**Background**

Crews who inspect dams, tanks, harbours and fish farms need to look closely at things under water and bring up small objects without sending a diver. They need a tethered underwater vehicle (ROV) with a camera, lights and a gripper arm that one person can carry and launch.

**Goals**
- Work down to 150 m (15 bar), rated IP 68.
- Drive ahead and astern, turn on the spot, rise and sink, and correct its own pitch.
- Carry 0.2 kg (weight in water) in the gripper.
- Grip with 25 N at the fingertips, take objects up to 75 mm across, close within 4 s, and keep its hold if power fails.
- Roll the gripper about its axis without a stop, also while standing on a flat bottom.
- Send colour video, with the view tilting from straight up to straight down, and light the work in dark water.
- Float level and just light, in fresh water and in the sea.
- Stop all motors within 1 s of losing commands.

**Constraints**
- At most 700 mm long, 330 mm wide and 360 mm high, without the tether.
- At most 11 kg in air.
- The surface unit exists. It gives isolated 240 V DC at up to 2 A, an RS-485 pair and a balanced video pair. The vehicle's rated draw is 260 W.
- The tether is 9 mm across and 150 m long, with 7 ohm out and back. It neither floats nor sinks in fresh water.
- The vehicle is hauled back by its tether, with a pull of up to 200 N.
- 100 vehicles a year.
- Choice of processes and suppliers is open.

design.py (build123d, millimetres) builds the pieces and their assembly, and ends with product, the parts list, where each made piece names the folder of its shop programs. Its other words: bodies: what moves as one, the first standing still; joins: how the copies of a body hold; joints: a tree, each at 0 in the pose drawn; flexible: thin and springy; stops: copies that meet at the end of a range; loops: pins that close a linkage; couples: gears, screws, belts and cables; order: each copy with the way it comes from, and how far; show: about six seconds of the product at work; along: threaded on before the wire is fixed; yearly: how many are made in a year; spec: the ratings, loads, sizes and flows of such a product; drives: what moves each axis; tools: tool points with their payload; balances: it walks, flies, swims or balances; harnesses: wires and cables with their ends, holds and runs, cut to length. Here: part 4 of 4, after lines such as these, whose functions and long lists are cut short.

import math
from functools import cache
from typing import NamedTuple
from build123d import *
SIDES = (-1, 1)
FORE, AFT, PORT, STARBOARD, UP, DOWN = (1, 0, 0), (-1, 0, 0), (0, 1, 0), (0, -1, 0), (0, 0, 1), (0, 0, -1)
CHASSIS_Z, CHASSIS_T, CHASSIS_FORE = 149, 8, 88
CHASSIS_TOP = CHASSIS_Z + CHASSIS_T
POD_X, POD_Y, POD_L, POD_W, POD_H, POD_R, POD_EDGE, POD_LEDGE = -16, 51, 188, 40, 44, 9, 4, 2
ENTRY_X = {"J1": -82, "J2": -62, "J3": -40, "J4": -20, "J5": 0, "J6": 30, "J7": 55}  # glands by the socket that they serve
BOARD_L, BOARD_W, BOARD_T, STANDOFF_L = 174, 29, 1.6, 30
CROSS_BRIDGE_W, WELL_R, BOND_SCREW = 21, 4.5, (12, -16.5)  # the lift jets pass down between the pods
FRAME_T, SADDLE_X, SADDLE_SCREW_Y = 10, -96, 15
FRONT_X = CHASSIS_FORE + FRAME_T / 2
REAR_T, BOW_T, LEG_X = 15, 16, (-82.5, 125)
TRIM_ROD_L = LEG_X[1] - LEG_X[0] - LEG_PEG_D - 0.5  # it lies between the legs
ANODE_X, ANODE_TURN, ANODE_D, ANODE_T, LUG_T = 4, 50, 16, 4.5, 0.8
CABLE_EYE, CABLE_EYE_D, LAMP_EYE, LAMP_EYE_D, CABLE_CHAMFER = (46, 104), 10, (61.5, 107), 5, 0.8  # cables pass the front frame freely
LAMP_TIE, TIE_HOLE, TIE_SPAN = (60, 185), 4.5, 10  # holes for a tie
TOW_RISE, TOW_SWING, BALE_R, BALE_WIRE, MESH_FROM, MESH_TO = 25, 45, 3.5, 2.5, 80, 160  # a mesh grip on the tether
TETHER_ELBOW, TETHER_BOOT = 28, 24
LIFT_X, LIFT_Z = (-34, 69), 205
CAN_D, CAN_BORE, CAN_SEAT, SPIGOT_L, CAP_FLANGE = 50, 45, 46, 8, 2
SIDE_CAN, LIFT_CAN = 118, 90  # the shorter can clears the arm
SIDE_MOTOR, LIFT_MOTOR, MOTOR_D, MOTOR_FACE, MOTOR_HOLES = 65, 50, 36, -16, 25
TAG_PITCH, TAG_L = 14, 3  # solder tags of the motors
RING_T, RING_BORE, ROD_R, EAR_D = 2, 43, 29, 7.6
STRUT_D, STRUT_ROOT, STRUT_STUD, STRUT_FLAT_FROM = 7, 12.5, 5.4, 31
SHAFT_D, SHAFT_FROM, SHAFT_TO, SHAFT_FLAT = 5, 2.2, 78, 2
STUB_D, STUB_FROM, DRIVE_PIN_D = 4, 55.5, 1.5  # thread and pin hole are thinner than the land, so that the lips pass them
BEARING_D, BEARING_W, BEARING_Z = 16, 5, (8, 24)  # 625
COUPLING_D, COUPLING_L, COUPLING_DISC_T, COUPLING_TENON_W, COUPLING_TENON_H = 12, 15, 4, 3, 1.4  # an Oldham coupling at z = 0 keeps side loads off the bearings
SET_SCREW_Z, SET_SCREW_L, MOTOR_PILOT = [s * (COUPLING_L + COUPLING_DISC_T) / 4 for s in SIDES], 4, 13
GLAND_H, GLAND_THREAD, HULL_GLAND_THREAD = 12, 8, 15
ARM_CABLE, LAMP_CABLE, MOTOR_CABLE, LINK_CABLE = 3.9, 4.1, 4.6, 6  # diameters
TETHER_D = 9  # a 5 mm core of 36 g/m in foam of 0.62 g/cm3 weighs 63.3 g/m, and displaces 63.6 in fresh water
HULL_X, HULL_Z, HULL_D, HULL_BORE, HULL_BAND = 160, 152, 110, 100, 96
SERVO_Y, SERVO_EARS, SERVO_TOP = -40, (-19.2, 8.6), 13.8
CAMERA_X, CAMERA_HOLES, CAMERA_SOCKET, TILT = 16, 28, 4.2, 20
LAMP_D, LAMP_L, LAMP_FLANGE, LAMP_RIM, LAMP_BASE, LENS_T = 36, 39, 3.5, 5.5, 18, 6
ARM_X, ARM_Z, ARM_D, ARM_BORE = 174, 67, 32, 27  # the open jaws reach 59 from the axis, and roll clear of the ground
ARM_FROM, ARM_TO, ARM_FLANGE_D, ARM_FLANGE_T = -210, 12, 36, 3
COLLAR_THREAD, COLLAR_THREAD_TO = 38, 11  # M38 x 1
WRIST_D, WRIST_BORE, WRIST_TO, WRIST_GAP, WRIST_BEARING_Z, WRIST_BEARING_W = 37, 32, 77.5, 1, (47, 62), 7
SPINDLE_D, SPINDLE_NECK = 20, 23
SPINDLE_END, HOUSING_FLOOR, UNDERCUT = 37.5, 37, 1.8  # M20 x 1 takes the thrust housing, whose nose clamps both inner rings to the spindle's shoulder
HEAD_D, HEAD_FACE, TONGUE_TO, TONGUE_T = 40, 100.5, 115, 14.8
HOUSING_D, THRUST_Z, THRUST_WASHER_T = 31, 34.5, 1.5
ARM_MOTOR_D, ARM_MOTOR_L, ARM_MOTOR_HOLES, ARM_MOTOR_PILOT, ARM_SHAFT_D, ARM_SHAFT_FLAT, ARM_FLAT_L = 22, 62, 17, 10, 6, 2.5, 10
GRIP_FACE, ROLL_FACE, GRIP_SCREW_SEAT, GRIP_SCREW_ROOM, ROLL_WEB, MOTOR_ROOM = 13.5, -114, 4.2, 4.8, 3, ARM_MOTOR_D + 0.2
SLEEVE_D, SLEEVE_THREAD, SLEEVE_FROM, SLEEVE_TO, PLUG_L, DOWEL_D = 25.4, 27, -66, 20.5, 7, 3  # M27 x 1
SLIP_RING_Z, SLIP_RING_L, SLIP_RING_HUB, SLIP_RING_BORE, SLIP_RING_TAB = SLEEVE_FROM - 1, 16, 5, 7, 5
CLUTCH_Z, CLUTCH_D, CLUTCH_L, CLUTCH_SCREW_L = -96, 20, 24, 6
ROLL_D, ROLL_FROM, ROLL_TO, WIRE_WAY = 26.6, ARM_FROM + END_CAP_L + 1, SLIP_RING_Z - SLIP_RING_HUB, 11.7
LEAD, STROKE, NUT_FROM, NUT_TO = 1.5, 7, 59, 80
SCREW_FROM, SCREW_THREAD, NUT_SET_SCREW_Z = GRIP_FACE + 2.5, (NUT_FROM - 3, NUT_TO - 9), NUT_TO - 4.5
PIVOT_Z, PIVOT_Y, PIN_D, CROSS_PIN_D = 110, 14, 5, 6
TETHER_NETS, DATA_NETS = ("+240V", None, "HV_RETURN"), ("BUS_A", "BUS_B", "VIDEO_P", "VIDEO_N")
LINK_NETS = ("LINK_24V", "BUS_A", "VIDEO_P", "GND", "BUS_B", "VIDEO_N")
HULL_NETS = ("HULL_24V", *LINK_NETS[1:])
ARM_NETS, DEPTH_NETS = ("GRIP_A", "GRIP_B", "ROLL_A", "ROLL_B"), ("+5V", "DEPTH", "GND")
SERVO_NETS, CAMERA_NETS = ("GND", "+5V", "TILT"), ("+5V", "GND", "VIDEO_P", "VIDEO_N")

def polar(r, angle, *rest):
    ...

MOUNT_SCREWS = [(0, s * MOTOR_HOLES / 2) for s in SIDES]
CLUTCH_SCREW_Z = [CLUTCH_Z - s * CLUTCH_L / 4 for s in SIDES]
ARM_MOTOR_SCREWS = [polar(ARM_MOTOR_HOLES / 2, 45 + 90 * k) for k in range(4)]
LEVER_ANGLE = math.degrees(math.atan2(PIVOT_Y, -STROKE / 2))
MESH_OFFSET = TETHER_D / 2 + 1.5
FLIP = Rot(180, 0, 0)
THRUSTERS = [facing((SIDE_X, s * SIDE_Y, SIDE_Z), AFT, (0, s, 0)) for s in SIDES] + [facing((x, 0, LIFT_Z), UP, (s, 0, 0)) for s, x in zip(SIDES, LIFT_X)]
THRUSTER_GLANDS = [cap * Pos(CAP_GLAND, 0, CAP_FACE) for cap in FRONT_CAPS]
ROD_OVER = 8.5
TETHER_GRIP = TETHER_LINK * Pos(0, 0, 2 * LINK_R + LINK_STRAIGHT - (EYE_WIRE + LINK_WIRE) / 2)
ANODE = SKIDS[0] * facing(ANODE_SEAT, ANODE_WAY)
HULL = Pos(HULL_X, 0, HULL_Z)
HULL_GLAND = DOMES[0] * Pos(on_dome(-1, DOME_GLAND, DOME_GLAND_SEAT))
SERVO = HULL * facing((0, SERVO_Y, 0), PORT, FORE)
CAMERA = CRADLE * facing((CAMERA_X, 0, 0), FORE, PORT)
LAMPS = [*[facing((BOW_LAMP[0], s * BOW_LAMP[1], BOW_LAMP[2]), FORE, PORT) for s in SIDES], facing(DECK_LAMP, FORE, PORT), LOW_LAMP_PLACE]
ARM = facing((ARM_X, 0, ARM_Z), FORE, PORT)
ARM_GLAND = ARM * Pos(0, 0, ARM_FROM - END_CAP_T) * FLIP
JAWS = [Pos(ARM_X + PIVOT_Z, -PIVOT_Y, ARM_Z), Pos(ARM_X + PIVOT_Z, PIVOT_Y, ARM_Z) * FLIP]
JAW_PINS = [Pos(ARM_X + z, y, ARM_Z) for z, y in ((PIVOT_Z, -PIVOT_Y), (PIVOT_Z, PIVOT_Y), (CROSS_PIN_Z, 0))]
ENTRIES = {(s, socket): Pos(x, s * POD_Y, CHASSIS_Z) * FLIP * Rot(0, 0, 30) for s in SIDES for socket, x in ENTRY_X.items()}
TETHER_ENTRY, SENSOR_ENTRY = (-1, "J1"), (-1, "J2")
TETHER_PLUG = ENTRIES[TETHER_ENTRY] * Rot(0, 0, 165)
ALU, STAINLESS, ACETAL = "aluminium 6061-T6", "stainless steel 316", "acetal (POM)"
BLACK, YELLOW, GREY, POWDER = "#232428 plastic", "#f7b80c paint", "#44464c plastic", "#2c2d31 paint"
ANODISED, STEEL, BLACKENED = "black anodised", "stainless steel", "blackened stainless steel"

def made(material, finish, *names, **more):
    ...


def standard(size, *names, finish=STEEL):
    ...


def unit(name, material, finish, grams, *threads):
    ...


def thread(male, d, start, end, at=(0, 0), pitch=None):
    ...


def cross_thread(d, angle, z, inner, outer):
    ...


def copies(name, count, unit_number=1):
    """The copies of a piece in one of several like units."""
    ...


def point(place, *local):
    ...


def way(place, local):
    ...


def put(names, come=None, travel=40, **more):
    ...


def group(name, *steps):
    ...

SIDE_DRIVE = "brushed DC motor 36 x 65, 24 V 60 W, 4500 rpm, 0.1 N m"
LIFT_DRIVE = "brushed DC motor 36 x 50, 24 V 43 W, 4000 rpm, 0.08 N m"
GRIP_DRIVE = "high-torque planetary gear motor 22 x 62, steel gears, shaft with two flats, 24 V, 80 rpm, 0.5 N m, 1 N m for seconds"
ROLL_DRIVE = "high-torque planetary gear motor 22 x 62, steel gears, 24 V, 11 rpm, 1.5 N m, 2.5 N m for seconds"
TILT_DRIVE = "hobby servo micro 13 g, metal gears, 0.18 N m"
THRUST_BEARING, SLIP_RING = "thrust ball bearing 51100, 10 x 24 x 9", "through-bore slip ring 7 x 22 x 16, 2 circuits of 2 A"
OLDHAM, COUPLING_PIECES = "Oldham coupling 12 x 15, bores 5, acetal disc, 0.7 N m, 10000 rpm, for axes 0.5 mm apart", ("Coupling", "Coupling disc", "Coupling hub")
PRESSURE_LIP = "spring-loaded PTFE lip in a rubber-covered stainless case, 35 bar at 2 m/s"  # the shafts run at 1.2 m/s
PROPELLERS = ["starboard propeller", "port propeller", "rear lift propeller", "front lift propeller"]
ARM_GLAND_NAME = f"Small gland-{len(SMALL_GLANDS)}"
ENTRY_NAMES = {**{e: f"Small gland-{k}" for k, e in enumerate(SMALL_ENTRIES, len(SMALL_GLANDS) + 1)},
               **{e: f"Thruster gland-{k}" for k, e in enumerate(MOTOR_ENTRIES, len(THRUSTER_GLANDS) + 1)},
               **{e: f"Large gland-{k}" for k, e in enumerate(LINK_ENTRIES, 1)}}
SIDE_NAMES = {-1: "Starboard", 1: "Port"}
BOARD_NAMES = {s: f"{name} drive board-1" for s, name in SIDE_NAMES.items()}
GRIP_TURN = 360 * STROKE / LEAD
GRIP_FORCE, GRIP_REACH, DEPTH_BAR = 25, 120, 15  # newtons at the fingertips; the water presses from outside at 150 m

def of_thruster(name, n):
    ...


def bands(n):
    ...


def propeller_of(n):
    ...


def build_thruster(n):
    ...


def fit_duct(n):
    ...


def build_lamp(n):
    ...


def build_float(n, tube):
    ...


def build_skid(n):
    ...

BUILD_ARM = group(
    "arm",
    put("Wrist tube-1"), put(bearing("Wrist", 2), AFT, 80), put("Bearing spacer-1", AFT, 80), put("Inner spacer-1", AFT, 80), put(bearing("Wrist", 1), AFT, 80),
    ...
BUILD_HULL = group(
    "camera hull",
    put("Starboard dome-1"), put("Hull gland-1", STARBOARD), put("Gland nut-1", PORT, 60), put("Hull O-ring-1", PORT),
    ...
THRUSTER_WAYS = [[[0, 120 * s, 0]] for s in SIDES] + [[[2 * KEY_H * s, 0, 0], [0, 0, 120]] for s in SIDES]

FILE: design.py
ORDER = [
    put("Chassis-1"), put([*ENTRY_NAMES.values(), "Depth sensor-1", "Tether socket-1", "Bond screw-1"], DOWN), put([*copies("Standoff", 8), "Converter post-1"], UP), put(copies("Pod O-ring", 2), UP, 50),
    *[step for n, name in ((1, "Starboard"), (2, "Port")) for step in (
        group(f"cradle {n}", put(f"{name} cradle-1"), put(copies("Cradle insert", 2, n), UP)), put(f"@cradle {n}", DOWN), put(copies("Cradle screw", 2, n), UP))],
    build_lamp(4), put("@lamp 4", DOWN, 70), put(copies("Strap screw", 2, 2), AFT),
    put("Yoke-1", UP), put("Spine-1", DOWN), put(copies("Yoke screw", 2), UP, 50), put("Rear frame-1", DOWN), put(copies("Rear frame screw", 2), UP),
    put("Eye washer-1", FORE, 20), put("Eye screw-1", FORE, 30), put("Tether eye-1", AFT),
    *[step for n, path in enumerate(THRUSTER_WAYS, 1) for step in (build_thruster(n), put(f"@thruster {n}", path=path), put(bands(n), in_place="tied"))],
    group("bow frame", put("Front frame-1"), put("Bow beam-1", FORE), put(copies("Bow beam washer", 2), AFT), put(copies("Bow beam screw", 2), AFT)),
    put("@bow frame", FORE), put(copies("Frame washer", 6), FORE), put([*copies("Front frame screw", 4), *copies("Stay screw", 2)], FORE),
    BUILD_ARM, put("@arm", DOWN, 60), put(copies("Arm clamp", 2), DOWN), put(copies("Clamp screw", 4), DOWN),
    *build_skid(1), *build_skid(2),
    BUILD_HULL, put("@camera hull", FORE, 60), put(copies("Cheek screw", 2), STARBOARD), put(copies("Cheek screw", 2, 2), PORT),
    build_lamp(3),
    # The cables are threaded and crimped over the bare chassis. Each board is plugged with its face in sight, then turned over onto its standoffs.
    group("supply board", put(BOARD_NAMES[-1]), put("Converter-1", UP)), put("@supply board", UP, 45), put(BOARD_NAMES[1], UP, 45), put(copies("Board screw", 8), UP),
    put([*copies("Thermal pad", 2), "Converter pad-1"], UP), put(["Starboard pod cover-1", "Port pod cover-1"], UP, 150), put(copies("Cover screw", 8), UP, 150),
    *fit_duct(3), *fit_duct(4),
    group("floats", put("Saddle-1"), build_float(1, "Starboard float tube-1"), put("@float 1", UP, 70), build_float(2, "Port float tube-1"), put("@float 2", UP, 70),
          put(copies("Float washer", 2), DOWN), put(copies("Float screw", 2), DOWN), put("Pad-1", (0, -0.7, 0.7)),
          group("deck", put("Deck-1"), put("Stern float-1", DOWN)), put("@deck", UP, 90), put("@lamp 3", FORE), put(copies("Strap screw", 2), FORE)),
    put("@floats", UP, 150), put(copies("Saddle screw", 2), DOWN), put(copies("Float washer", 2, 2), DOWN, 25), put(copies("Float screw", 2, 2), DOWN, 25),
    put("Tether plug-1", DOWN, 10), put("Tether link-1", in_place="opened"), put("Tether grip-1", in_place="threaded")]

# ---------------------------------------------------------------- wiring
# Rails: the tether brings 240 V DC, 2 A from an isolated surface supply with a 2.5 A fuse and an insulation monitor; its latching stop switch opens both poles and so cuts every drive.
#   150 m of tether have 7 ohm out and back. Rated load is 260 W; with every bridge at its limit it is 311 W, 1.35 A, and 4 % is lost. Only the tether's end is drawn
#   The isolated converter on the starboard board (PS1, behind 2 A) makes 24 V 15.6 A, of which all bridges at their limits and all lamps take 11.8 A.
#   Its 25 W of loss cross the pad to the cover at 0.7 K/W, and 0.8 K/W in the loosest build.
#   24 V goes to the port board behind 8 A, and from there to the camera board behind 2 A.
#   Each drive board makes 12 V 2 A (U2) and 5 V (U3); the camera board makes 5 V 2 A and 3.3 V.
# Bus: RS-485 and balanced video, both isolated at the surface, run from the tether through the starboard and the port drive board to the camera board.
#   A watchdog on each board stops its motors 0.5 s after the last command.
# Starboard board: side thruster 24 V 2.5 A (U7, J7), rear lift thruster 24 V 1.8 A (U6, J3), low lamp and bow lamp 12 V 0.3 A (Q1, J5; Q2, J6), depth sensor 5 V (J2).
# Port board: side thruster (U7, J7), front lift thruster (U6, J3), deck lamp and bow lamp (Q1, J5; Q2, J6),
#   grip motor 24 V 0.3 A (U8, J2, through the slip ring), roll motor 24 V 0.2 A (U9, J2).
#   The grip gets 0.6 A only after a reversal: for the first turn of opening and the first half turn of closing. A second command the same way gets 0.3 A.
#   In closing, the 0.6 A last at most half as long as the opening before, so the jaws always shut on 0.3 A.
# Camera board: tilt servo 5 V 0.25 A, 0.7 A at stall (J2), camera 5 V 0.12 A (J3), compass (U5); a TVS array (D1) guards the bus at its socket (J1).
BUS_COLOURS = ("red", "green", "yellow", "black", "white", "violet")
DATA_COLOURS = [BUS_COLOURS[LINK_NETS.index(net)] for net in DATA_NETS]
WIRED_AFTER = "Cheek screw-4"  # all units are built, and the drive boards are not yet in
THICK_HOSE, THIN_HOSE = "sleeve 7", "sleeve 5"  # 8 and 6 across; they flood, and seal nothing
LINK_KIND = "2x0.75 + 4x0.14 in twisted pairs, black PUR cable"
SERVICE_LOOP, COIL_L, COIL_W, COIL_Z = 85, 8, 10, (8, 9, 10, 11)  # each tail lies in a loop over its gland, so that the board lifts 50 mm and turns over


def gland_stops(key, copy, place):
    """Where the jacket ends behind a gland, and where the gland grips it."""
    along, stem = way(place, UP), HULL_GLAND_THREAD if copy == "Hull gland-1" else GLAND_THREAD
    return {f"{key} strip": {"by": "strip", "at": point(place, 0, 0, -stem), "along": along}}, {f"{key} gland": {"by": copy, "at": point(place, 0, 0, GLAND_GRIP), "along": along}}


def coil(side, socket):
    """The way of a service loop; it ends heading toward its socket."""
    hand = 1 if socket in ("J3", "J4", "J5") or (side, socket) in (TETHER_ENTRY, SENSOR_ENTRY) else -1
    turn = (hand * COIL_L, 2), (0, COIL_W), (-hand * COIL_L, 0), (-hand * 2, -COIL_W)
    return [(ENTRY_X[socket] + x, side * POD_Y + y, CHASSIS_TOP + z) for (x, y), z in zip(turn, COIL_Z)]


def pod_tail(key, side, socket, cores):
    """The inner end of a cable in a pod: its plug is crimped on after the cable is threaded through the gland."""
    plug = {"board": BOARD_NAMES[side], "ref": socket, "fitted_in_place": True, "keyed": "a marker sleeve names its socket, which lies over its gland"}
    return tail(key, ENTRY_NAMES[side, socket], ENTRIES[side, socket], (key, plug, cores, coil(side, socket)))


def tail(key, gland, place, *branches):
    """One end of a wet cable. A branch is the name of an end, the end, the cores (net, size, colour, amps) that go to it and their way from the gland."""
    ends, holds = gland_stops(key, gland, place)
    nets = [core[0] for branch in branches for core in branch[2]]
    return {"key": key, "mouth": {"at": point(place, 0, 0, GLAND_H + HOSE_GAP), "along": way(place, UP)}, "ends": {**ends, **{name: end for name, end, _, _ in branches}}, "holds": holds,
            "runs": [[f"{key} strip", *via, name] for name, _, _, via in branches],
            "wires": [[net, f"{key} strip.{nets.index(net) + 1}", f"{name}.{pin}", f"{size} {colour}", amps] for name, _, cores, _ in branches for pin, (net, size, colour, amps) in enumerate(cores, 1)]}


def cut_to_length(harness):
    """Writes the free lengths into the runs, one behind each end or hold but the last."""
    lengths, stops = iter(LENGTHS[harness["name"]]), {**harness["ends"], **harness["holds"]}
    length = lambda a, b: round(math.dist(stops[a]["at"], stops[b]["at"])) if isinstance(b, str) and {a[-5:], b[-5:]} in ({"strip", "gland"}, {"gland", "mouth"}) else next(lengths)
    measured = lambda run: [*(item for a, b in zip(run, run[1:]) for item in ([a, length(a, b)] if isinstance(a, str) else [list(a)])), run[-1]]
    return {**harness, "runs": [{**run, "via": measured(run["via"])} if isinstance(run, dict) else measured(run) for run in harness["runs"]]}


def wet_cable(name, after, kind, d, cores, near, via, far, holds=(), hose=None, hose_to=None):
    """Where a cable loops out of the vehicle it wears a hose against chafing, from the mouth of its gland to a hold or to the other gland."""
    a, b = near["key"], far["key"]
    start, end = {f"{a} mouth": near["mouth"]} if hose else {}, {f"{b} mouth": far["mouth"]} if hose and not hose_to else {}
    run = [f"{a} strip", f"{a} gland", *start, *via, *end, f"{b} gland", f"{b} strip"]
    last = run.index(hose_to) if hose_to else len(run) - 3
    jacketed = [run[:3], {"via": run[2:last + 1], "cover": hose}, run[last:]] if hose else [run]
    return {"name": name, "after": after, "ends": {**near["ends"], **far["ends"]}, "holds": {**near["holds"], **far["holds"], **start, **end, **dict(holds)},
            "runs": [*jacketed, *near["runs"], *far["runs"]], "wires": near["wires"] + far["wires"],
            "cables": [jacket(kind, d, f"{a} strip", f"{b} strip", cores)]}


def jacket(kind, d, start, end, cores):
    return {"kind": kind, "d": d, "from": start, "to": end, "cores": [[net, str(pin), str(pin), f"{colour} {size}", amps] for pin, (net, size, colour, amps) in enumerate(cores, 1)]}


def bus_cores(nets, amps):
    return [(net, "0.14 mm2", colour, 0.03) if net in DATA_NETS else (net, "0.75 mm2", colour, amps) for net, colour in zip(nets, BUS_COLOURS)]


def tie(copy, at, along):
    return {"tie": copy, "at": at, "along": along}


def motor_tags(copy, place, z):
    return {"on": copy, "by": "solder", "at": point(place, 0, 0, z - TAG_L), "out": way(place, DOWN), "row": way(place, FORE), "pitch": TAG_PITCH}


def thruster_cable(name, n, via, hose=None):
    net, socket, length, amps = ("SIDE", "J7", SIDE_MOTOR, 2.5) if n < 3 else ("LIFT", "J3", LIFT_MOTOR, 1.8)
    cores = [(f"{net}_A", "0.34 mm2", "red", amps), (f"{net}_B", "0.34 mm2", "black", amps)]
    motor = tail("can", f"Thruster gland-{n}", THRUSTER_GLANDS[n - 1], ("motor", motor_tags(of_thruster("motor", n), THRUSTERS[n - 1], MOTOR_FACE - length), cores, []))
    return wet_cable(name, f"Drive pin-{n}", "2x0.34 black PUR cable", MOTOR_CABLE, cores, motor, via, pod_tail("pod", SIDES[1 - n % 2], socket, cores), hose=hose)


def lamp_cable(name, n, side, channel, via, colour="black", hose=None, **holds):
    """Its hose, if it has one, ends at its tie."""
    cores = [("+12V", "0.22 mm2", "red", 0.3), (f"LAMP{channel}", "0.22 mm2", "black", 0.3)]
    lamp = tail("lamp", f"Small gland-{n}", LAMPS[n - 1] * FLIP, ("LEDs", {"board": f"Lamp board-{n}", "ref": "J1", "out": AFT}, cores, []))
    lamp["wires"][1][0] += ">RETURN"
    return wet_cable(name, f"Lamp board-{n}", f"2x0.22 {colour} PUR cable", LAMP_CABLE, cores, lamp, via, pod_tail("pod", side, f"J{channel + 4}", cores), holds, hose, next(iter(holds), None))


def arm_cable():
    """It is soldered to the open drive; then tube, collar and end cap slide over it, and the gland is tightened last."""
    cores = list(zip(ARM_NETS, ["0.14 mm2"] * 4, ("red", "black", "green", "white"), (0.3, 0.3, 0.2, 0.2)))
    channel, back = (WIRE_WAY + ARM_BORE / 2) / 2, ROLL_FACE - ARM_MOTOR_L
    ring = {"on": "Slip ring stator-1", "by": "solder", "at": point(ARM, 0, channel, ROLL_TO - SLIP_RING_TAB), "out": AFT, "row": PORT, "pitch": 1.5}
    along_housing = [point(ARM, 0, 4, back - 9), point(ARM, 0, channel, back + 4), point(ARM, 0, channel, ROLL_FACE)]
    arm = tail("arm", ARM_GLAND_NAME, ARM_GLAND, ("slip ring", ring, cores[:2], along_housing), ("roll", motor_tags("Roll motor-1", ARM, back), cores[2:], []))
    return wet_cable("Arm cable", "Clutch screw-1", "4x0.14 yellow PUR cable", ARM_CABLE, cores, arm, [(-74, 20, 67), (-64, 46, 84)], pod_tail("pod", 1, "J2", cores))


def grip_lead(side, net, colour):
    """One of the slip ring's own leads, which turn with the wrist."""
    ends = {"ring": {"on": "Slip ring rotor-1", "by": "lead", "at": point(ARM, side * TAG_PITCH / 2, 0, SLIP_RING_Z), "out": FORE},
            "motor": {"on": "Grip motor-1", "by": "solder", "at": point(ARM, side * TAG_PITCH / 2, 0, GRIP_FACE - ARM_MOTOR_L - TAG_L), "out": AFT}}
    return {"name": f"Grip lead {colour}", "after": "Set screw-9", "ends": ends, "holds": {}, "runs": [{"via": ["ring", "motor"], "cover": "sleeve"}], "wires": [[net, "ring.1", "motor.1", f"AWG28 PTFE {colour}", 0.3]]}


def frame_holds(x, z):
    """Two strips of tape keep a lead behind the camera frame, out of the camera's sweep."""
    return {name: {"by": "tape", "on": "Camera frame-1", "at": point(HULL, x, y, z), "along": PORT} for name, y in (("near tape", -20), ("far tape", 20))}


def camera_link():
    cores = bus_cores(HULL_NETS, 0.2)
    inside = [point(HULL, 12, -61, -16), point(HULL, -18, -48, -22), "near tape", "far tape", point(HULL, -28, 48, -12), point(HULL, -16, 60, -20)]
    hull = tail("hull", "Hull gland-1", HULL_GLAND, ("board", {"board": "Camera board-1", "ref": "J1", "fitted_in_place": True}, cores, inside))
    bow = LEG_X[1] + BOW_T / 2 + 4.2
    ties = {"starboard tie": tie("Bow beam-1", (bow, -40, 89), PORT), "port tie": tie("Bow beam-1", (bow, 40, 89), PORT), "side tie": tie("Side tie rod-5", (12, 91.5, 97.2), AFT)}
    under_hull = [(172, -129, 131), (151, -117, 104), "starboard tie", "port tie", (138, 74, 89), (116, 100, 90), "side tie", (-55, 68, 98)]
    return wet_cable("Camera link", "Camera board screw-3", LINK_KIND, LINK_CABLE, cores, hull, under_hull, pod_tail("pod", 1, "J1", cores), {**frame_holds(-30.6, -6), **ties}, THICK_HOSE)


def pod_link():
    cores = bus_cores(LINK_NETS, 5.2)
    ends = [pod_tail(name, s, "J4", cores) for s, name in SIDE_NAMES.items()]
    for end in ends:
        end["ends"][end["key"]]["amps"] = 8.5  # contacts for 0.75 mm2, two of six loaded
    return wet_cable("Pod link", WIRED_AFTER, LINK_KIND, LINK_CABLE, cores, ends[0], [(-19, y, z) for y, z in ((-44, 106), (-20, 94), (20, 94), (44, 106))], ends[1])


def tether():
    """The grip takes its pull to the eye; the bight between grip and plug stays slack."""
    cores = [(TETHER_NETS[0], "0.75 mm2", "red", 1.35), (TETHER_NETS[2], "0.75 mm2", "black", 1.35), *[(net, "0.14 mm2", colour, 0.03) for net, colour in zip(DATA_NETS, DATA_COLOURS)]]
    in_grip = lambda z: point(TETHER_GRIP, -MESH_OFFSET, 0, z)
    plug = {"on": "Tether socket-1", "drawn": "Tether plug-1", "by": "M12 power 6", "at": point(TETHER_PLUG, TETHER_BOOT, 0, TETHER_ELBOW), "out": way(TETHER_PLUG, FORE)}
    return {"name": "Tether", "ends": {"plug": plug, "surface": {"by": "open", "at": in_grip(MESH_TO + 20), "out": way(TETHER_GRIP, DOWN)}},
            "holds": {name: {"by": "Tether grip-1", "at": in_grip(z), "along": way(TETHER_GRIP, UP)} for name, z in (("mouth", MESH_FROM + 2), ("tip", MESH_TO - 2))},
            "runs": [["plug", (-147, -19, 126), (-162, 18, 139), (-171, 53, 152), "mouth", "tip", "surface"]],
            "cables": [jacket("neutrally buoyant ROV tether, 3 twisted pairs, aramid braid, yellow foamed PUR cable, 63 g/m, 600 V", TETHER_D, "plug", "surface", cores)]}


def tether_leads():
    """The socket's own leads, inside the pod."""
    plug = lambda ref: {"board": BOARD_NAMES[-1], "ref": ref, "fitted_in_place": True}
    socket = {"on": "Tether socket-1", "by": "lead", "at": point(ENTRIES[TETHER_ENTRY], 0, 0, -GLAND_THREAD), "out": UP}
    power = [[TETHER_NETS[0], "socket.1", "power.1", "AWG22 600 V red", 1.35], [TETHER_NETS[2], "socket.2", "power.3", "AWG22 600 V black", 1.35]]
    data = [[net, f"socket.{pin + 2}", f"data.{pin}", f"AWG28 PTFE {colour}", 0.03] for pin, (net, colour) in enumerate(zip(DATA_NETS, DATA_COLOURS), 1)]
    return {"name": "Tether leads", "after": WIRED_AFTER, "ends": {"socket": socket, "power": plug("J1"), "data": plug("J8")}, "holds": {},
            "runs": [["socket", *coil(*TETHER_ENTRY), end] for end in ("power", "data")], "wires": power + data}


def bond_lead():
    """It joins the zinc anode to the chassis, and so to the pod covers."""
    ends = {"chassis": {"on": "Chassis-1", "by": "ring M4", "at": [*BOND_SCREW, CHASSIS_Z], "out": STARBOARD, "row": DOWN},
            "anode": {"on": "Anode-1", "by": "ring M3", "at": point(ANODE, 0, 0, ANODE_T), "out": FORE, "row": way(ANODE, UP)}}
    return {"name": "Bond lead", "after": "@skid 1", "ends": ends, "holds": {}, "runs": [["chassis", (13, -50, 126), (12, -72, 90), (30, -78, 52), "anode"]],
            "wires": [["BOND", "chassis.1", "anode.1", "0.75 mm2 black", 0.01]]}


def dry_lead(name, after, unit_end, board, socket, nets, colours, size, amps, via=(), holds=()):
    return {"name": name, "after": after, "ends": {"unit": unit_end, "board": {"board": board, "ref": socket}}, "holds": dict(holds), "runs": [["unit", *via, "board"]],
            "wires": [[net, f"unit.{pin}", f"board.{pin}", f"{size} {colour}", amps if net in ("+5V", "GND") else 0.01] for pin, (net, colour) in enumerate(zip(nets, colours), 1)]}


GLAND_GRIP, HOSE_GAP = GLAND_H - 4, 1
LENGTHS = {  # along the wet cable first, then its tails
    "Tether": (165, 76, 22), "Tether leads": (100, 125), "Pod link": (175, SERVICE_LOOP, SERVICE_LOOP), "Camera link": (154, 80, 182, 129, 100, 41, 75, SERVICE_LOOP), "Arm cable": (135, 142, 28, SERVICE_LOOP),
    **{f"{name} thruster cable": (187, 140, SERVICE_LOOP) for name in SIDE_NAMES.values()},  # the tails in a side can let it slide off the motor's tags
    **{f"{name} lamp cable": (64, 218, 11, SERVICE_LOOP) for name in SIDE_NAMES.values()},
    "Rear lift cable": (126, 25, SERVICE_LOOP), "Front lift cable": (192, 25, SERVICE_LOOP), "Deck lamp cable": (196, 155, 11, SERVICE_LOOP), "Low lamp cable": (95, 11, SERVICE_LOOP),
    "Depth sensor lead": (100,), "Servo lead": (90, 41, 70), "Camera lead": (85,), "Grip lead red": (15,), "Grip lead black": (15,), "Bond lead": (158,)}
HARNESSES = [cut_to_length(harness) for harness in (
    tether(), tether_leads(), pod_link(), camera_link(), arm_cable(), *map(grip_lead, SIDES, ARM_NETS, ("red", "black")), bond_lead(),
    *[thruster_cable(f"{SIDE_NAMES[s]} thruster cable", n, [(126, s * 101, 128), (140, s * 76, 106), (122, s * 50, 101), (FRONT_X, s * CABLE_EYE[0], CABLE_EYE[1])], THICK_HOSE) for n, s in enumerate(SIDES, 1)],
    thruster_cable("Rear lift cable", 3, [(-37, -33, 75), (-40, -54, 100)]),
    thruster_cable("Front lift cable", 4, [(66, 32, 75), (40, 54, 74), (-10, 55, 82), (-36, 52, 106)]),
    *[lamp_cable(f"{SIDE_NAMES[s]} lamp cable", n, s, 2,  # down behind the cheek and round the dome
                 [(99, s * 92, 206), (101, s * 72, 203), "frame", (104, s * 68, 156), (118, s * 84, 134), (126, s * 81, 117), (117, s * 65, 108), (FRONT_X, s * LAMP_EYE[0], LAMP_EYE[1]), (50, s * 61, 109)],
                 "yellow", "shrink", frame=tie("Front frame-1", (FRONT_X + FRAME_T / 2 + 2.6, s * LAMP_TIE[0], LAMP_TIE[1]), DOWN)) for n, s in enumerate(SIDES, 1)],
    lamp_cable("Deck lamp cable", 3, 1, 1, [(-120, -16, 311), (-106, -36, 299), (-87, -30, 269), (-80, -8, 219), "rod", (-64, 20, 130), (-46, 33, 110), (-20, 38, 108)], hose=THIN_HOSE,
               rod=tie("Lift tie rod-1", (LIFT_X[0] - ROD_R - 4.7, 0, 169), DOWN)),
    lamp_cable("Low lamp cable", 4, -1, 1, [(-10, -56, 88)]),
    dry_lead("Depth sensor lead", WIRED_AFTER, {"on": "Depth sensor-1", "by": "lead", "at": point(ENTRIES[SENSOR_ENTRY], 0, 0, -GLAND_THREAD), "out": UP},
             BOARD_NAMES[-1], "J2", DEPTH_NETS, ("red", "white", "black"), "AWG28", 0.01, coil(*SENSOR_ENTRY)),
    dry_lead("Servo lead", "Camera board screw-3", {"on": "Tilt servo-1", "by": "lead", "at": point(SERVO, 6.1, 0, -13), "out": FORE}, "Camera board-1", "J2", SERVO_NETS, ("brown", "red", "orange"), "AWG28", 0.25,
             [point(HULL, 12, -52, 12), point(HULL, -18, -44, 22), "near tape", "far tape", point(HULL, -28, 48, 12), point(HULL, -18, 58, 19)], frame_holds(-29.7, 6)),
    dry_lead("Camera lead", "Camera board screw-3", {"on": "Camera-1", "by": "PicoBlade 4", "at": point(CAMERA, 0, 0, -CAMERA_SOCKET), "out": way(CAMERA, DOWN), "row": way(CAMERA, PORT), "fitted_in_place": True},
             "Camera board-1", "J3", CAMERA_NETS, ("red", "black", "yellow", "violet"), "AWG30 silicone", 0.12, [point(HULL, 0, 16, 0), point(HULL, 0, 42, 0), point(HULL, -8, 56, 0)]))]

product = {
    "name": "Inspection ROV with gripper",
    "yearly": 100,
    # Every thread of metal in metal that has no lock nut is set with thread locker; it is listed as a join only where it holds a drive
    "pieces": {
        **made(ALU, ANODISED, "Chassis", "Starboard pod cover", "Port pod cover", "Side can", "Lift can", "Front cap", "Arm tube", "Arm end cap", "Finger post", "Rear leg"),
        **made(ALU, ANODISED, "Jaw head", threads=[thread(True, SPINDLE_D, SPINDLE_END, WRIST_BEARING_Z[0] - UNDERCUT, pitch=1)]),
        **made(ALU, ANODISED, "Thrust housing", threads=[thread(False, SPINDLE_D, HOUSING_FLOOR + UNDERCUT, WRIST_BEARING_Z[0], pitch=1), thread(False, SLEEVE_THREAD, GRIP_FACE, SLEEVE_TO - UNDERCUT, pitch=1)]),
        **made(ALU, "aluminium", "Grip sleeve", threads=[thread(True, SLEEVE_THREAD, GRIP_FACE, SLEEVE_TO, pitch=1)]),
        **made(ALU, "aluminium", "Bearing spacer", "Inner spacer", "Shaft spacer", "Sleeve plug", "Roll housing"),

        **made(ALU, ANODISED, "Tail cone", threads=[thread(False, 18, -SPIGOT_L, -1, pitch=1)]),
        **made(ALU, "aluminium", "Motor mount", threads=[thread(True, 18, -6, -1, pitch=1)]),
        **made(ALU, ANODISED, "Lamp base", threads=[thread(True, 30, 9.5, LAMP_BASE, pitch=1)]),
        **made("acrylic", "clear", "Lamp lens", threads=[thread(False, 30, 8.5, 15.5, pitch=1)]),
        **made(ALU, "#3a3c42 anodised", "Arm collar", threads=[thread(False, COLLAR_THREAD, UNDERCUT, COLLAR_THREAD_TO, pitch=1)]),
        **made(ALU, ANODISED, "Wrist tube", threads=[thread(True, COLLAR_THREAD, ARM_FLANGE_T, COLLAR_THREAD_TO, pitch=1)]),
        **made(ALU, "grey anodised", "Front leg"),
        **made(STAINLESS, STEEL, "Lead screw", threads=[thread(True, 8, *SCREW_THREAD, pitch=LEAD)]),
        **made(STAINLESS, STEEL, "Push rod", threads=[thread(True, 8, NUT_TO - 8, NUT_TO - 1.5, pitch=LEAD)]),
        **made("phosphor bronze", "bronze", "Lead nut", threads=[thread(False, 8, NUT_FROM, NUT_TO, pitch=LEAD)]),
        **made(STAINLESS, STEEL, "Tie ring", "Propeller shaft", "Jaw lever", "Jaw pin", "Cross pin", "Trim weight", "Back-up ring", "Support ring"),
        **made(STAINLESS, POWDER, "Lamp strap"),
        **made("aluminium 5052-H32", POWDER, "Deck"),
        **made("ABS", YELLOW, "Starboard float tube", "Port float tube"),
        **made("ABS", BLACK, "Float nose", "Float plug", "Float nut", "Skid tube", "Skid cap", "Duct"),
        **made(ALU, ANODISED, "Duct strut", threads=[thread(True, 4, STRUT_ROOT - STRUT_STUD, STRUT_ROOT - 1.2)]),
        **made("foam", "beige foam", "Float core"), **made("foam", "black foam", "Stern float"),  # rigid closed-cell PVC foam of 150 kg/m3
        **made("rubber", "black rubber", "Pad"),
        **made(ACETAL, BLACK, "Saddle", "Front frame", "Rear frame", "Bow beam", "Yoke", "Arm clamp", "Starboard dome", "Port dome"),
        **made(ACETAL, GREY, "Outer finger", "Middle finger"),
        **made("acrylic", "clear", "Hull window"),
        **made("PA12", BLACK, "Spine", "Starboard cradle", "Port cradle", "Right propeller", "Left propeller", "Starboard cheek", "Port cheek", "Camera frame", "Camera cradle"),
        **made("FR4", "green", "Starboard drive board", "Port drive board", "Camera board"),
        **made("FR4", "white", "Lamp board"),
        **standard("ISO7380 M5x10", "Cover screw"), **standard("ISO7380 M5x25", "Bow beam screw"), **standard("ISO7380 M6x25", "Eye screw"), **standard("ISO7089 M6", "Eye washer"),
        **standard("ISO7380 M5x20", "Float screw"), **standard("ISO7089 M5", "Float washer"), **standard("ISO10642 M2x6", "Float end screw"),
        **standard("ISO7380 M4x8", "Bond screw"), **standard("ISO7380 M4x10", "Vent screw"), **standard("ISO7380 M4x12", "Leg screw"), **standard("ISO7380 M4x14", "Pole screw"),
        **standard("ISO7380 M4x18", "Front frame screw"), **standard("ISO10642 M4x16", "Cradle screw"),
        **standard("ISO7380 M3x6", "Board screw", "Arm screw"), **standard("ISO7380 M3x8", "Lamp screw", "Anode screw"),
        **standard("ISO7380 M3x10", "Bow lamp screw"), **standard("ISO7380 M3x20", "Finger screw"),
        **standard("ISO7380 M3x25", "Middle finger screw"), **standard("ISO10642 M3x10", "Duct screw", "Skid screw"), **standard("ISO4762 M3x6", "Motor screw"),
        **standard("ISO4762 M2.5x8", "Grip motor screw"), **standard("ISO4762 M2.5x6", "Roll motor screw"), **standard("ISO4762 M2x6", "Lamp board screw"),
        **standard("ISO4762 M2x10", "Spline screw"), **standard("ISO4026 M3x4", "Set screw"), **standard("ISO4026 M4x6", "Clutch screw"),
        **standard("TAPPING 4.2x19", "Clamp screw"), **standard("TAPPING 4.2x25", "Saddle screw", "Rear frame screw"),
        **standard("TAPPING 4.2x25", "Cheek screw", "Stay screw", finish=BLACKENED), **standard("TAPPING 4.2x16", "Strap screw", finish=BLACKENED),
        **standard("TAPPING 4.2x45", "Yoke screw"), **standard("TAPPING 2.9x9.5", "Camera frame screw"),
        **standard("TAPPING 2.2x6.5", "Servo screw", "Camera screw", "Camera board screw"), **standard("TAPPING 2.2x9.5", "Dome screw"),
        **standard(f"ROD M3x{SIDE_CAN + 2 * ROD_OVER:g}", "Side tie rod"), **standard(f"ROD M3x{LIFT_CAN + 2 * ROD_OVER:g}", "Lift tie rod"),
        **standard(f"ROD M6x{TRIM_ROD_L:g}", "Trim rod"), **standard("ISO4032 M6", "Trim nut"),
        **standard("ISO10511 M3", "Tie nut", "Finger nut"), **standard("ISO7089 M4", "Propeller washer", finish=BLACKENED),
        **standard("ISO2338 1.5x12", "Drive pin"), **standard("ISO2338 3x6", "Key pin"), **standard("ISO2338 3x25", "Plug pin"),
        **standard("DIN6799 4", "Shaft clip", "Jaw clip"), **standard("ISO4035 M10x1", "Gland nut"),
        "Wrist bearing inner ring": {"bought": "BEARING 6804"}, "Wrist bearing outer ring": {"bought": "BEARING 6804"},
        "Shaft bearing inner ring": {"bought": "BEARING 625"}, "Shaft bearing outer ring": {"bought": "BEARING 625"}, "Cradle insert": {"bought": "INSERT M4x8"},
        "Can O-ring": {"bought": "ORING 42.5x2"}, "Hull O-ring": {"bought": "ORING 95x3"}, "Lamp O-ring": {"bought": "ORING 31x2.5"}, "Arm O-ring": {"bought": "ORING 24.5x2"},
        "Collar O-ring": {"bought": "ORING 29.5x1.5"}, "Wrist O-ring": {"bought": "ORING 19.5x2"}, "Rod O-ring": {"bought": "ORING 7.5x1.5"},
        "Pod O-ring": unit("O-ring 133 x 2, NBR, laid in its groove", "rubber NBR", "black rubber", 1.6),
        "Vent seal": unit("sealing washer 4 x 8 x 1, nylon", "PA6", "white plastic", 0.1),
        "Jaw washer": unit("spacer washer 5.3 x 10 x 2, nylon", "PA6", "white plastic", 0.1),
        "Finger spacer": unit("spacer washer 3.2 x 9 x 1.5, stainless", STAINLESS, STEEL, 0.7),
        "Frame washer": unit("large washer ISO 7093 M4, 12 x 1, stainless A4, black", STAINLESS, BLACKENED, 0.8),
        "Bow beam washer": unit("large washer ISO 7093 M5, 15 x 1, stainless A4", STAINLESS, STEEL, 1.2),
        "Propeller nut": unit("self-locking dome nut DIN 986 M4, stainless A4, black", STAINLESS, BLACKENED, 1.5, thread(False, STUB_D, 0, 6.5)),
        "Anode": unit("zinc disc anode 16 x 4.5", "zinc", "zinc", 5.9), "Anode insert": {"bought": "INSERT M3x3"},
        "Tether eye": unit("eye nut M6, 75 kg, stainless A4", STAINLESS, STEEL, 20, thread(False, 6, 0, 8.5, pitch=1)),
        "Lip seal": unit(f"high-pressure rotary shaft seal 5 x 15 x 6, {PRESSURE_LIP}", "rubber NBR", "black rubber", 2),
        "Inner lip seal": unit(f"high-pressure rotary shaft seal 5 x 13 x 5, {PRESSURE_LIP}", "rubber NBR", "black rubber", 1.3),
        **{name: unit(OLDHAM, "aluminium", "aluminium", 1.4, cross_thread(3, 0, z, SHAFT_D / 2, COUPLING_D / 2)) for name, z in zip(("Coupling", "Coupling hub"), SET_SCREW_Z)},
        "Coupling disc": unit(OLDHAM, ACETAL, "white plastic", 0.5),
        "Thermal pad": unit("thermal gap pad, silicone, 3 W/mK, self-adhesive", "silicone", "grey rubber", 13),
        "Converter pad": unit("ultra-soft thermal gap pad 47.9 x 22.8 x 3, silicone, 15 Shore 00, 3 W/mK, 4 kV, self-adhesive", "silicone", "grey rubber", 9),
        "Converter post": unit("male-female hexagon standoff M3 x 30 + 4, nylon", "PA6", "white plastic", 0.9, thread(True, 3, 0, -4)),
        "Converter": unit("isolated DC-DC converter module DCM4623, 120 to 420 V in, 24 V 15.6 A out", "plastic", "black plastic", 29),
        "Circlip": {**unit("bore circlip DIN 472 32 x 1.2, groove 33.7 x 1.3", "spring steel", "steel", 2.3), "flexible": True},
        "Stop buffer": unit("buffer washer 9.8 x 13.5 x 3, polyurethane rubber, 90 Shore A", "rubber", "black rubber", 0.25),
        "Side band": {**unit("worm-drive hose clip 50 to 70, band 9 x 0.6, stainless A4, coated black", STAINLESS, "#2a2a2e paint", 16), "flexible": True},
        "Lift band": {**unit("worm-drive hose clip 50 to 70, band 9 x 0.6, stainless A4", STAINLESS, STEEL, 16), "flexible": True},
        "Tether grip": unit("mesh cable grip with offset eye, for 8 to 10 mm cable, stainless, 1.5 kN", STAINLESS, STEEL, 12),
        "Tether link": unit("chain quick link 3 mm with screw gate, 200 kg, stainless A4", STAINLESS, STEEL, 5),
        "Tether socket": unit("subsea bulkhead connector M10 x 1 with face seal and leads, 6 poles, 300 V 3 A, 300 m", STAINLESS, STEEL, 16, thread(True, 10, 0, -GLAND_THREAD), thread(True, 12, 5, 15, pitch=1)),
        "Tether plug": unit("subsea elbow plug with locking sleeve, 6 poles, 300 V 3 A, moulded onto the tether", "plastic", BLACK, 12, thread(False, 12, 7, 15, pitch=1)),
        "Servo horn": unit("single-arm horn for a 21-tooth spline", "PA6", "white plastic", 0.3),
        "Tilt bush": unit("polymer collar bush, 8 bore, 10 outside, 5.5 long", "PA6", "grey plastic", 0.4),
        "Standoff": unit("male-female hexagon standoff M3 x 30 + 4, brass", "brass", "brass", 6.5, thread(True, 3, 0, -4), thread(False, 3, STANDOFF_L, STANDOFF_L - 7)),
        "Small gland": unit("subsea cable gland M10 x 1 with face seal, for cable of 3.7 to 4.3 mm, 300 m", "aluminium", "aluminium", 5, thread(True, 10, 0, -GLAND_THREAD)),
        "Thruster gland": unit("subsea cable gland M10 x 1 with face seal, for cable of 4.2 to 4.8 mm, 300 m", "aluminium", "aluminium", 5, thread(True, 10, 0, -GLAND_THREAD)),
        "Large gland": unit("subsea cable gland M10 x 1 with face seal, for cable of 5.7 to 6.3 mm, 300 m", "aluminium", "aluminium", 5, thread(True, 10, 0, -GLAND_THREAD)),
        "Hull gland": unit("subsea cable gland M10 x 1 with face seal and long stem, for cable of 5.7 to 6.3 mm, 300 m", "aluminium", "aluminium", 5, thread(True, 10, 0, -HULL_GLAND_THREAD)),
        "Depth sensor": unit("pressure sensor 0 to 20 bar, 5 V, M10 x 1 with face seal", STAINLESS, STEEL, 13, thread(True, 10, 0, -GLAND_THREAD)),
        "Camera": unit("colour board camera 32 x 32, 1/3 inch, 800 lines, 5 V 0.6 W, balanced video output", "plastic", "dark grey plastic", 22),
        "Side motor": unit(SIDE_DRIVE, "steel", "zinc steel", 290, *[thread(False, 3, 0, -4, at) for at in MOUNT_SCREWS]), "Side motor shaft": unit(SIDE_DRIVE, "steel", "steel", 4),
        "Lift motor": unit(LIFT_DRIVE, "steel", "zinc steel", 210, *[thread(False, 3, 0, -4, at) for at in MOUNT_SCREWS]), "Lift motor shaft": unit(LIFT_DRIVE, "steel", "steel", 4),
        "Grip motor": unit(GRIP_DRIVE, "steel", "steel", 120, *[thread(False, 2.5, 0, -4.5, at) for at in ARM_MOTOR_SCREWS]), "Grip motor shaft": unit(GRIP_DRIVE, "steel", "steel", 3),
        "Roll motor": unit(ROLL_DRIVE, "steel", "steel", 125, *[thread(False, 2.5, 0, -4.5, at) for at in ARM_MOTOR_SCREWS]), "Roll motor shaft": unit(ROLL_DRIVE, "steel", "steel", 5),
        "Slip clutch": unit("friction torque limiter coupling 20 x 24, bores 6, set to 2.2 N m", "steel", "steel", 40,
                            *[cross_thread(4, 0, z - CLUTCH_Z, ARM_SHAFT_D / 2, CLUTCH_D / 2) for z in CLUTCH_SCREW_Z]),
        "Slip ring stator": unit(SLIP_RING, "plastic", "black plastic", 7), "Slip ring rotor": unit(SLIP_RING, "aluminium", "aluminium", 5, cross_thread(3, 90, -SLIP_RING_HUB / 2, SLIP_RING_BORE / 2, 9)),
        "Tilt servo": unit(TILT_DRIVE, "pa6, glass-filled", "black plastic", 12.7), "Tilt servo output": unit(TILT_DRIVE, "brass", "brass", 0.7, thread(False, 2, SERVO_TOP, SERVO_TOP - 4.5)),
        "Thrust bearing housing washer": unit(THRUST_BEARING, "bearing steel 100Cr6", "steel", 7.4), "Thrust bearing balls": unit(THRUST_BEARING, "bearing steel 100Cr6", "steel", 5),
        "Thrust bearing shaft washer": unit(THRUST_BEARING, "bearing steel 100Cr6", "steel", 7.6),
        "Disc spring": unit("disc spring DIN 2093 A, 20 x 10.2 x 1.1, 1520 N", "spring steel 51CrV4", "phosphated, dark grey", 2),
        "Thrust washer": unit("PTFE-lined thrust washer 10 x 20 x 1.5", "phosphor bronze", "bronze", 2.7),
    },
    "bodies": {
        "vehicle": ["Chassis-1"],
        **{name: [propeller_of(n), of_thruster("motor shaft", n), *[f"{p}-{n}" for p in (*COUPLING_PIECES, "Propeller shaft", "Drive pin", "Propeller washer", "Propeller nut")],
                  *[c for p in ("Set screw", "Shaft clip", "Shaft bearing inner ring") for c in copies(p, 2, n)]] for n, name in enumerate(PROPELLERS, 1)},
        "camera": ["Camera cradle-1", "Camera-1", "Tilt servo output-1", "Servo horn-1", "Spline screw-1", *copies("Camera screw", 4)],
        "wrist": ["Jaw head-1", "Wrist O-ring-1", *copies("Wrist bearing inner ring", 2), "Inner spacer-1", "Thrust housing-1", "Thrust bearing housing washer-1", "Thrust bearing balls-1", "Thrust washer-1",
                  "Grip sleeve-1", "Grip motor-1", *copies("Grip motor screw", 4), "Sleeve plug-1", "Plug pin-1", "Slip ring rotor-1", "Set screw-9",
                  "Slip clutch-1", *copies("Clutch screw", 2), "Roll motor shaft-1", *copies("Jaw pin", 2), *copies("Jaw clip", 2), *copies("Jaw washer", 4)],
        "grip screw": ["Lead screw-1", "Disc spring-1", "Thrust bearing shaft washer-1", "Grip motor shaft-1"],
        "push rod": ["Push rod-1", "Lead nut-1", "Stop buffer-1", "Set screw-10", "Cross pin-1", "Jaw clip-3", *copies("Rod O-ring", 2)],
        "forked jaw": [*copies("Jaw lever", 2), *copies("Outer finger", 2), "Finger post-1", *copies("Finger screw", 6), *copies("Finger nut", 4)],
        "middle jaw": [*copies("Jaw lever", 2, 2), "Middle finger-1", *copies("Finger spacer", 4), *copies("Middle finger screw", 2), *copies("Finger nut", 2, 3)],
    },
    "joins": [
        *[[f"{piece}-{n}", f"{name} float tube-1", "glue"] for n, name in ((1, "Starboard"), (2, "Port")) for piece in ("Float core", "Float nose", "Float plug")],
        *[[nut, piece, "glue"] for n, name in ((1, "Starboard"), (2, "Port")) for nut in copies("Float nut", 2, n) for piece in (f"{name} float tube-1", f"Float core-{n}")],
        *[[insert, f"{name} cradle-1", "press"] for n, name in ((1, "Starboard"), (2, "Port")) for insert in copies("Cradle insert", 2, n)],  # knurled, and melted in with a hot tip
        ["Anode insert-1", "Skid tube-1", "press"],
        *[[pad, board, "glue"] for pad, board in zip(copies("Thermal pad", 2), BOARD_NAMES.values())],
        ["Converter-1", BOARD_NAMES[-1], "solder"], ["Converter pad-1", "Converter-1", "glue"],
        *[[f"{seal}-{n}", f"Tail cone-{n}", "press"] for n in range(1, 5) for seal in ("Inner lip seal", "Lip seal")],  # the ribbed rubber rim is 0.2 over its drawn size
        *[[band, of_thruster("can", n), "clamp"] for n in range(1, 5) for band in bands(n)],
        *[[band, seat, "clamp"] for n, seats in enumerate([["Starboard cradle-1"] * 2, ["Port cradle-1"] * 2, *[["Spine-1", "Yoke-1"]] * 2], 1) for band, seat in zip(bands(n), seats)],
        *[[clamp, "Arm tube-1", "clamp"] for clamp in copies("Arm clamp", 2)],
        ["Pad-1", "Port float tube-1", "glue"], ["Stern float-1", "Deck-1", "glue"], ["Tilt bush-1", "Camera frame-1", "glue"],
        ["Tether link-1", "Tether eye-1", "linked"], ["Tether link-1", "Tether grip-1", "linked"],
        *[[piece, "Thrust housing-1", "glue"] for piece in ("Jaw head-1", "Grip sleeve-1")],  # low-strength thread locker, as the roll torque reverses; a spanner undoes it cold
        ["Key pin-1", "Arm end cap-1", "press"], ["Plug pin-1", "Sleeve plug-1", "press"], ["Plug pin-1", "Grip sleeve-1", "press"],  # m6 dowels in H7 holes
    ],
    "joints": [
        *[{"name": name, "type": "hinge", "on": "vehicle", "moves": name, "at": point(t, 0, 0, BEARING_Z[1]), "axis": way(t, UP)} for name, t in zip(PROPELLERS, THRUSTERS)],
        {"name": "camera tilt", "type": "hinge", "on": "vehicle", "moves": "camera", "at": [HULL_X, 0, HULL_Z], "axis": STARBOARD, "range": [-90 - TILT, 90 - TILT]},
        {"name": "wrist roll", "type": "hinge", "on": "vehicle", "moves": "wrist", "at": point(ARM, 0, 0, WRIST_TO), "axis": FORE},  # without end, over the slip ring
        {"name": "grip", "type": "hinge", "on": "wrist", "moves": "grip screw", "at": point(ARM, 0, 0, THRUST_Z), "axis": AFT, "range": [0, GRIP_TURN]},
        {"name": "push rod", "type": "slide", "on": "wrist", "moves": "push rod", "at": point(ARM, 0, 0, HEAD_FACE), "axis": FORE, "range": [0, STROKE]},
        {"name": "forked jaw", "type": "hinge", "on": "wrist", "moves": "forked jaw", "at": point(JAWS[0], 0, 0, 0), "axis": DOWN, "range": [0, 2 * (LEVER_ANGLE - 90)]},
        {"name": "middle jaw", "type": "hinge", "on": "wrist", "moves": "middle jaw", "at": point(JAWS[1], 0, 0, 0), "axis": UP, "range": [0, 2 * (LEVER_ANGLE - 90)]},
    ],
    "stops": [{"joint": "push rod", "at": 0, "between": ["Cross pin-1", "Jaw head-1"]}, {"joint": "push rod", "at": STROKE, "between": ["Stop buffer-1", "Jaw head-1"]}],
    "loops": [{"type": "slot", "between": [name, "push rod"], "at": point(JAW_PINS[2], 0, 0, 0), "axis": UP, "along": way(jaw, polar(1, LEVER_ANGLE, 0))} for name, jaw in zip(("forked jaw", "middle jaw"), JAWS)],
    "couples": [{"follows": "push rod", "drive": "grip", "ratio": LEAD / 360, "between": ["Lead nut-1", "Lead screw-1"]}],
    "drives": [  # the peaks are those at the current limits of the drive boards
        *[{"joint": name, "by": [of_thruster("motor", n), of_thruster("motor shaft", n)], "rated": 0.1 if n < 3 else 0.08, "peak": 0.115 if n < 3 else 0.095,
           "speed": 6 * (4500 if n < 3 else 4000)} for n, name in enumerate(PROPELLERS, 1)],
        {"joint": "camera tilt", "by": ["Tilt servo-1", "Tilt servo output-1"], "rated": 0.06, "peak": 0.18, "speed": 60},
        {"joint": "wrist roll", "by": ["Roll motor-1", "Roll motor shaft-1"], "rated": 1.5, "peak": 1.8, "speed": 66},  # the seal takes 0.5 N m at depth, 0.9 to break away
        {"joint": "grip", "by": ["Grip motor-1", "Grip motor shaft-1"], "rated": 0.5, "peak": 1, "speed": 480},  # the peak is given only after a reversal, to leave either end
    ],
    "tools": [{"on": "Jaw head-1", "at": [ARM_X + PIVOT_Z + 70, 0, ARM_Z], "payload_kg": 0.2}],
    "balances": True,  # it swims
    "harnesses": HARNESSES,
    "order": ORDER,
    "show": [{"move": {"grip": GRIP_TURN, "camera tilt": -20, **dict(zip(PROPELLERS, (1800, -1800, 720, -720)))}, "seconds": 3.5},
             {"move": {"wrist roll": 90, "camera tilt": -50, **dict(zip(PROPELLERS, (2160, -1440, 1440, -1440)))}, "seconds": 1.4},
             {"move": {"grip": 0, "wrist roll": 0, "camera tilt": 40, **dict(zip(PROPELLERS, (720, 0, -720, 720)))}, "seconds": 3.5}],
    "spec": {"grams": 9000, "volts": 240, "watts": 260, "ip": 68,
             "work": [{"drive": "grip", "by": "motor", "out": "forked jaw", "travel": 28, "newtons": 2 * GRIP_FORCE * GRIP_REACH, "rated": 500}],
             "loads": [{"on": "Middle finger-1", "newtons": GRIP_FORCE, "way": PORT, "at": [ARM_X + PIVOT_Z + GRIP_REACH, -12, ARM_Z]},
                       *[{"in": copy, "bar": DEPTH_BAR} for copy in ("Hull window-1", "Side can-1", "Arm tube-1")]]},  # this pressure acts from outside
}
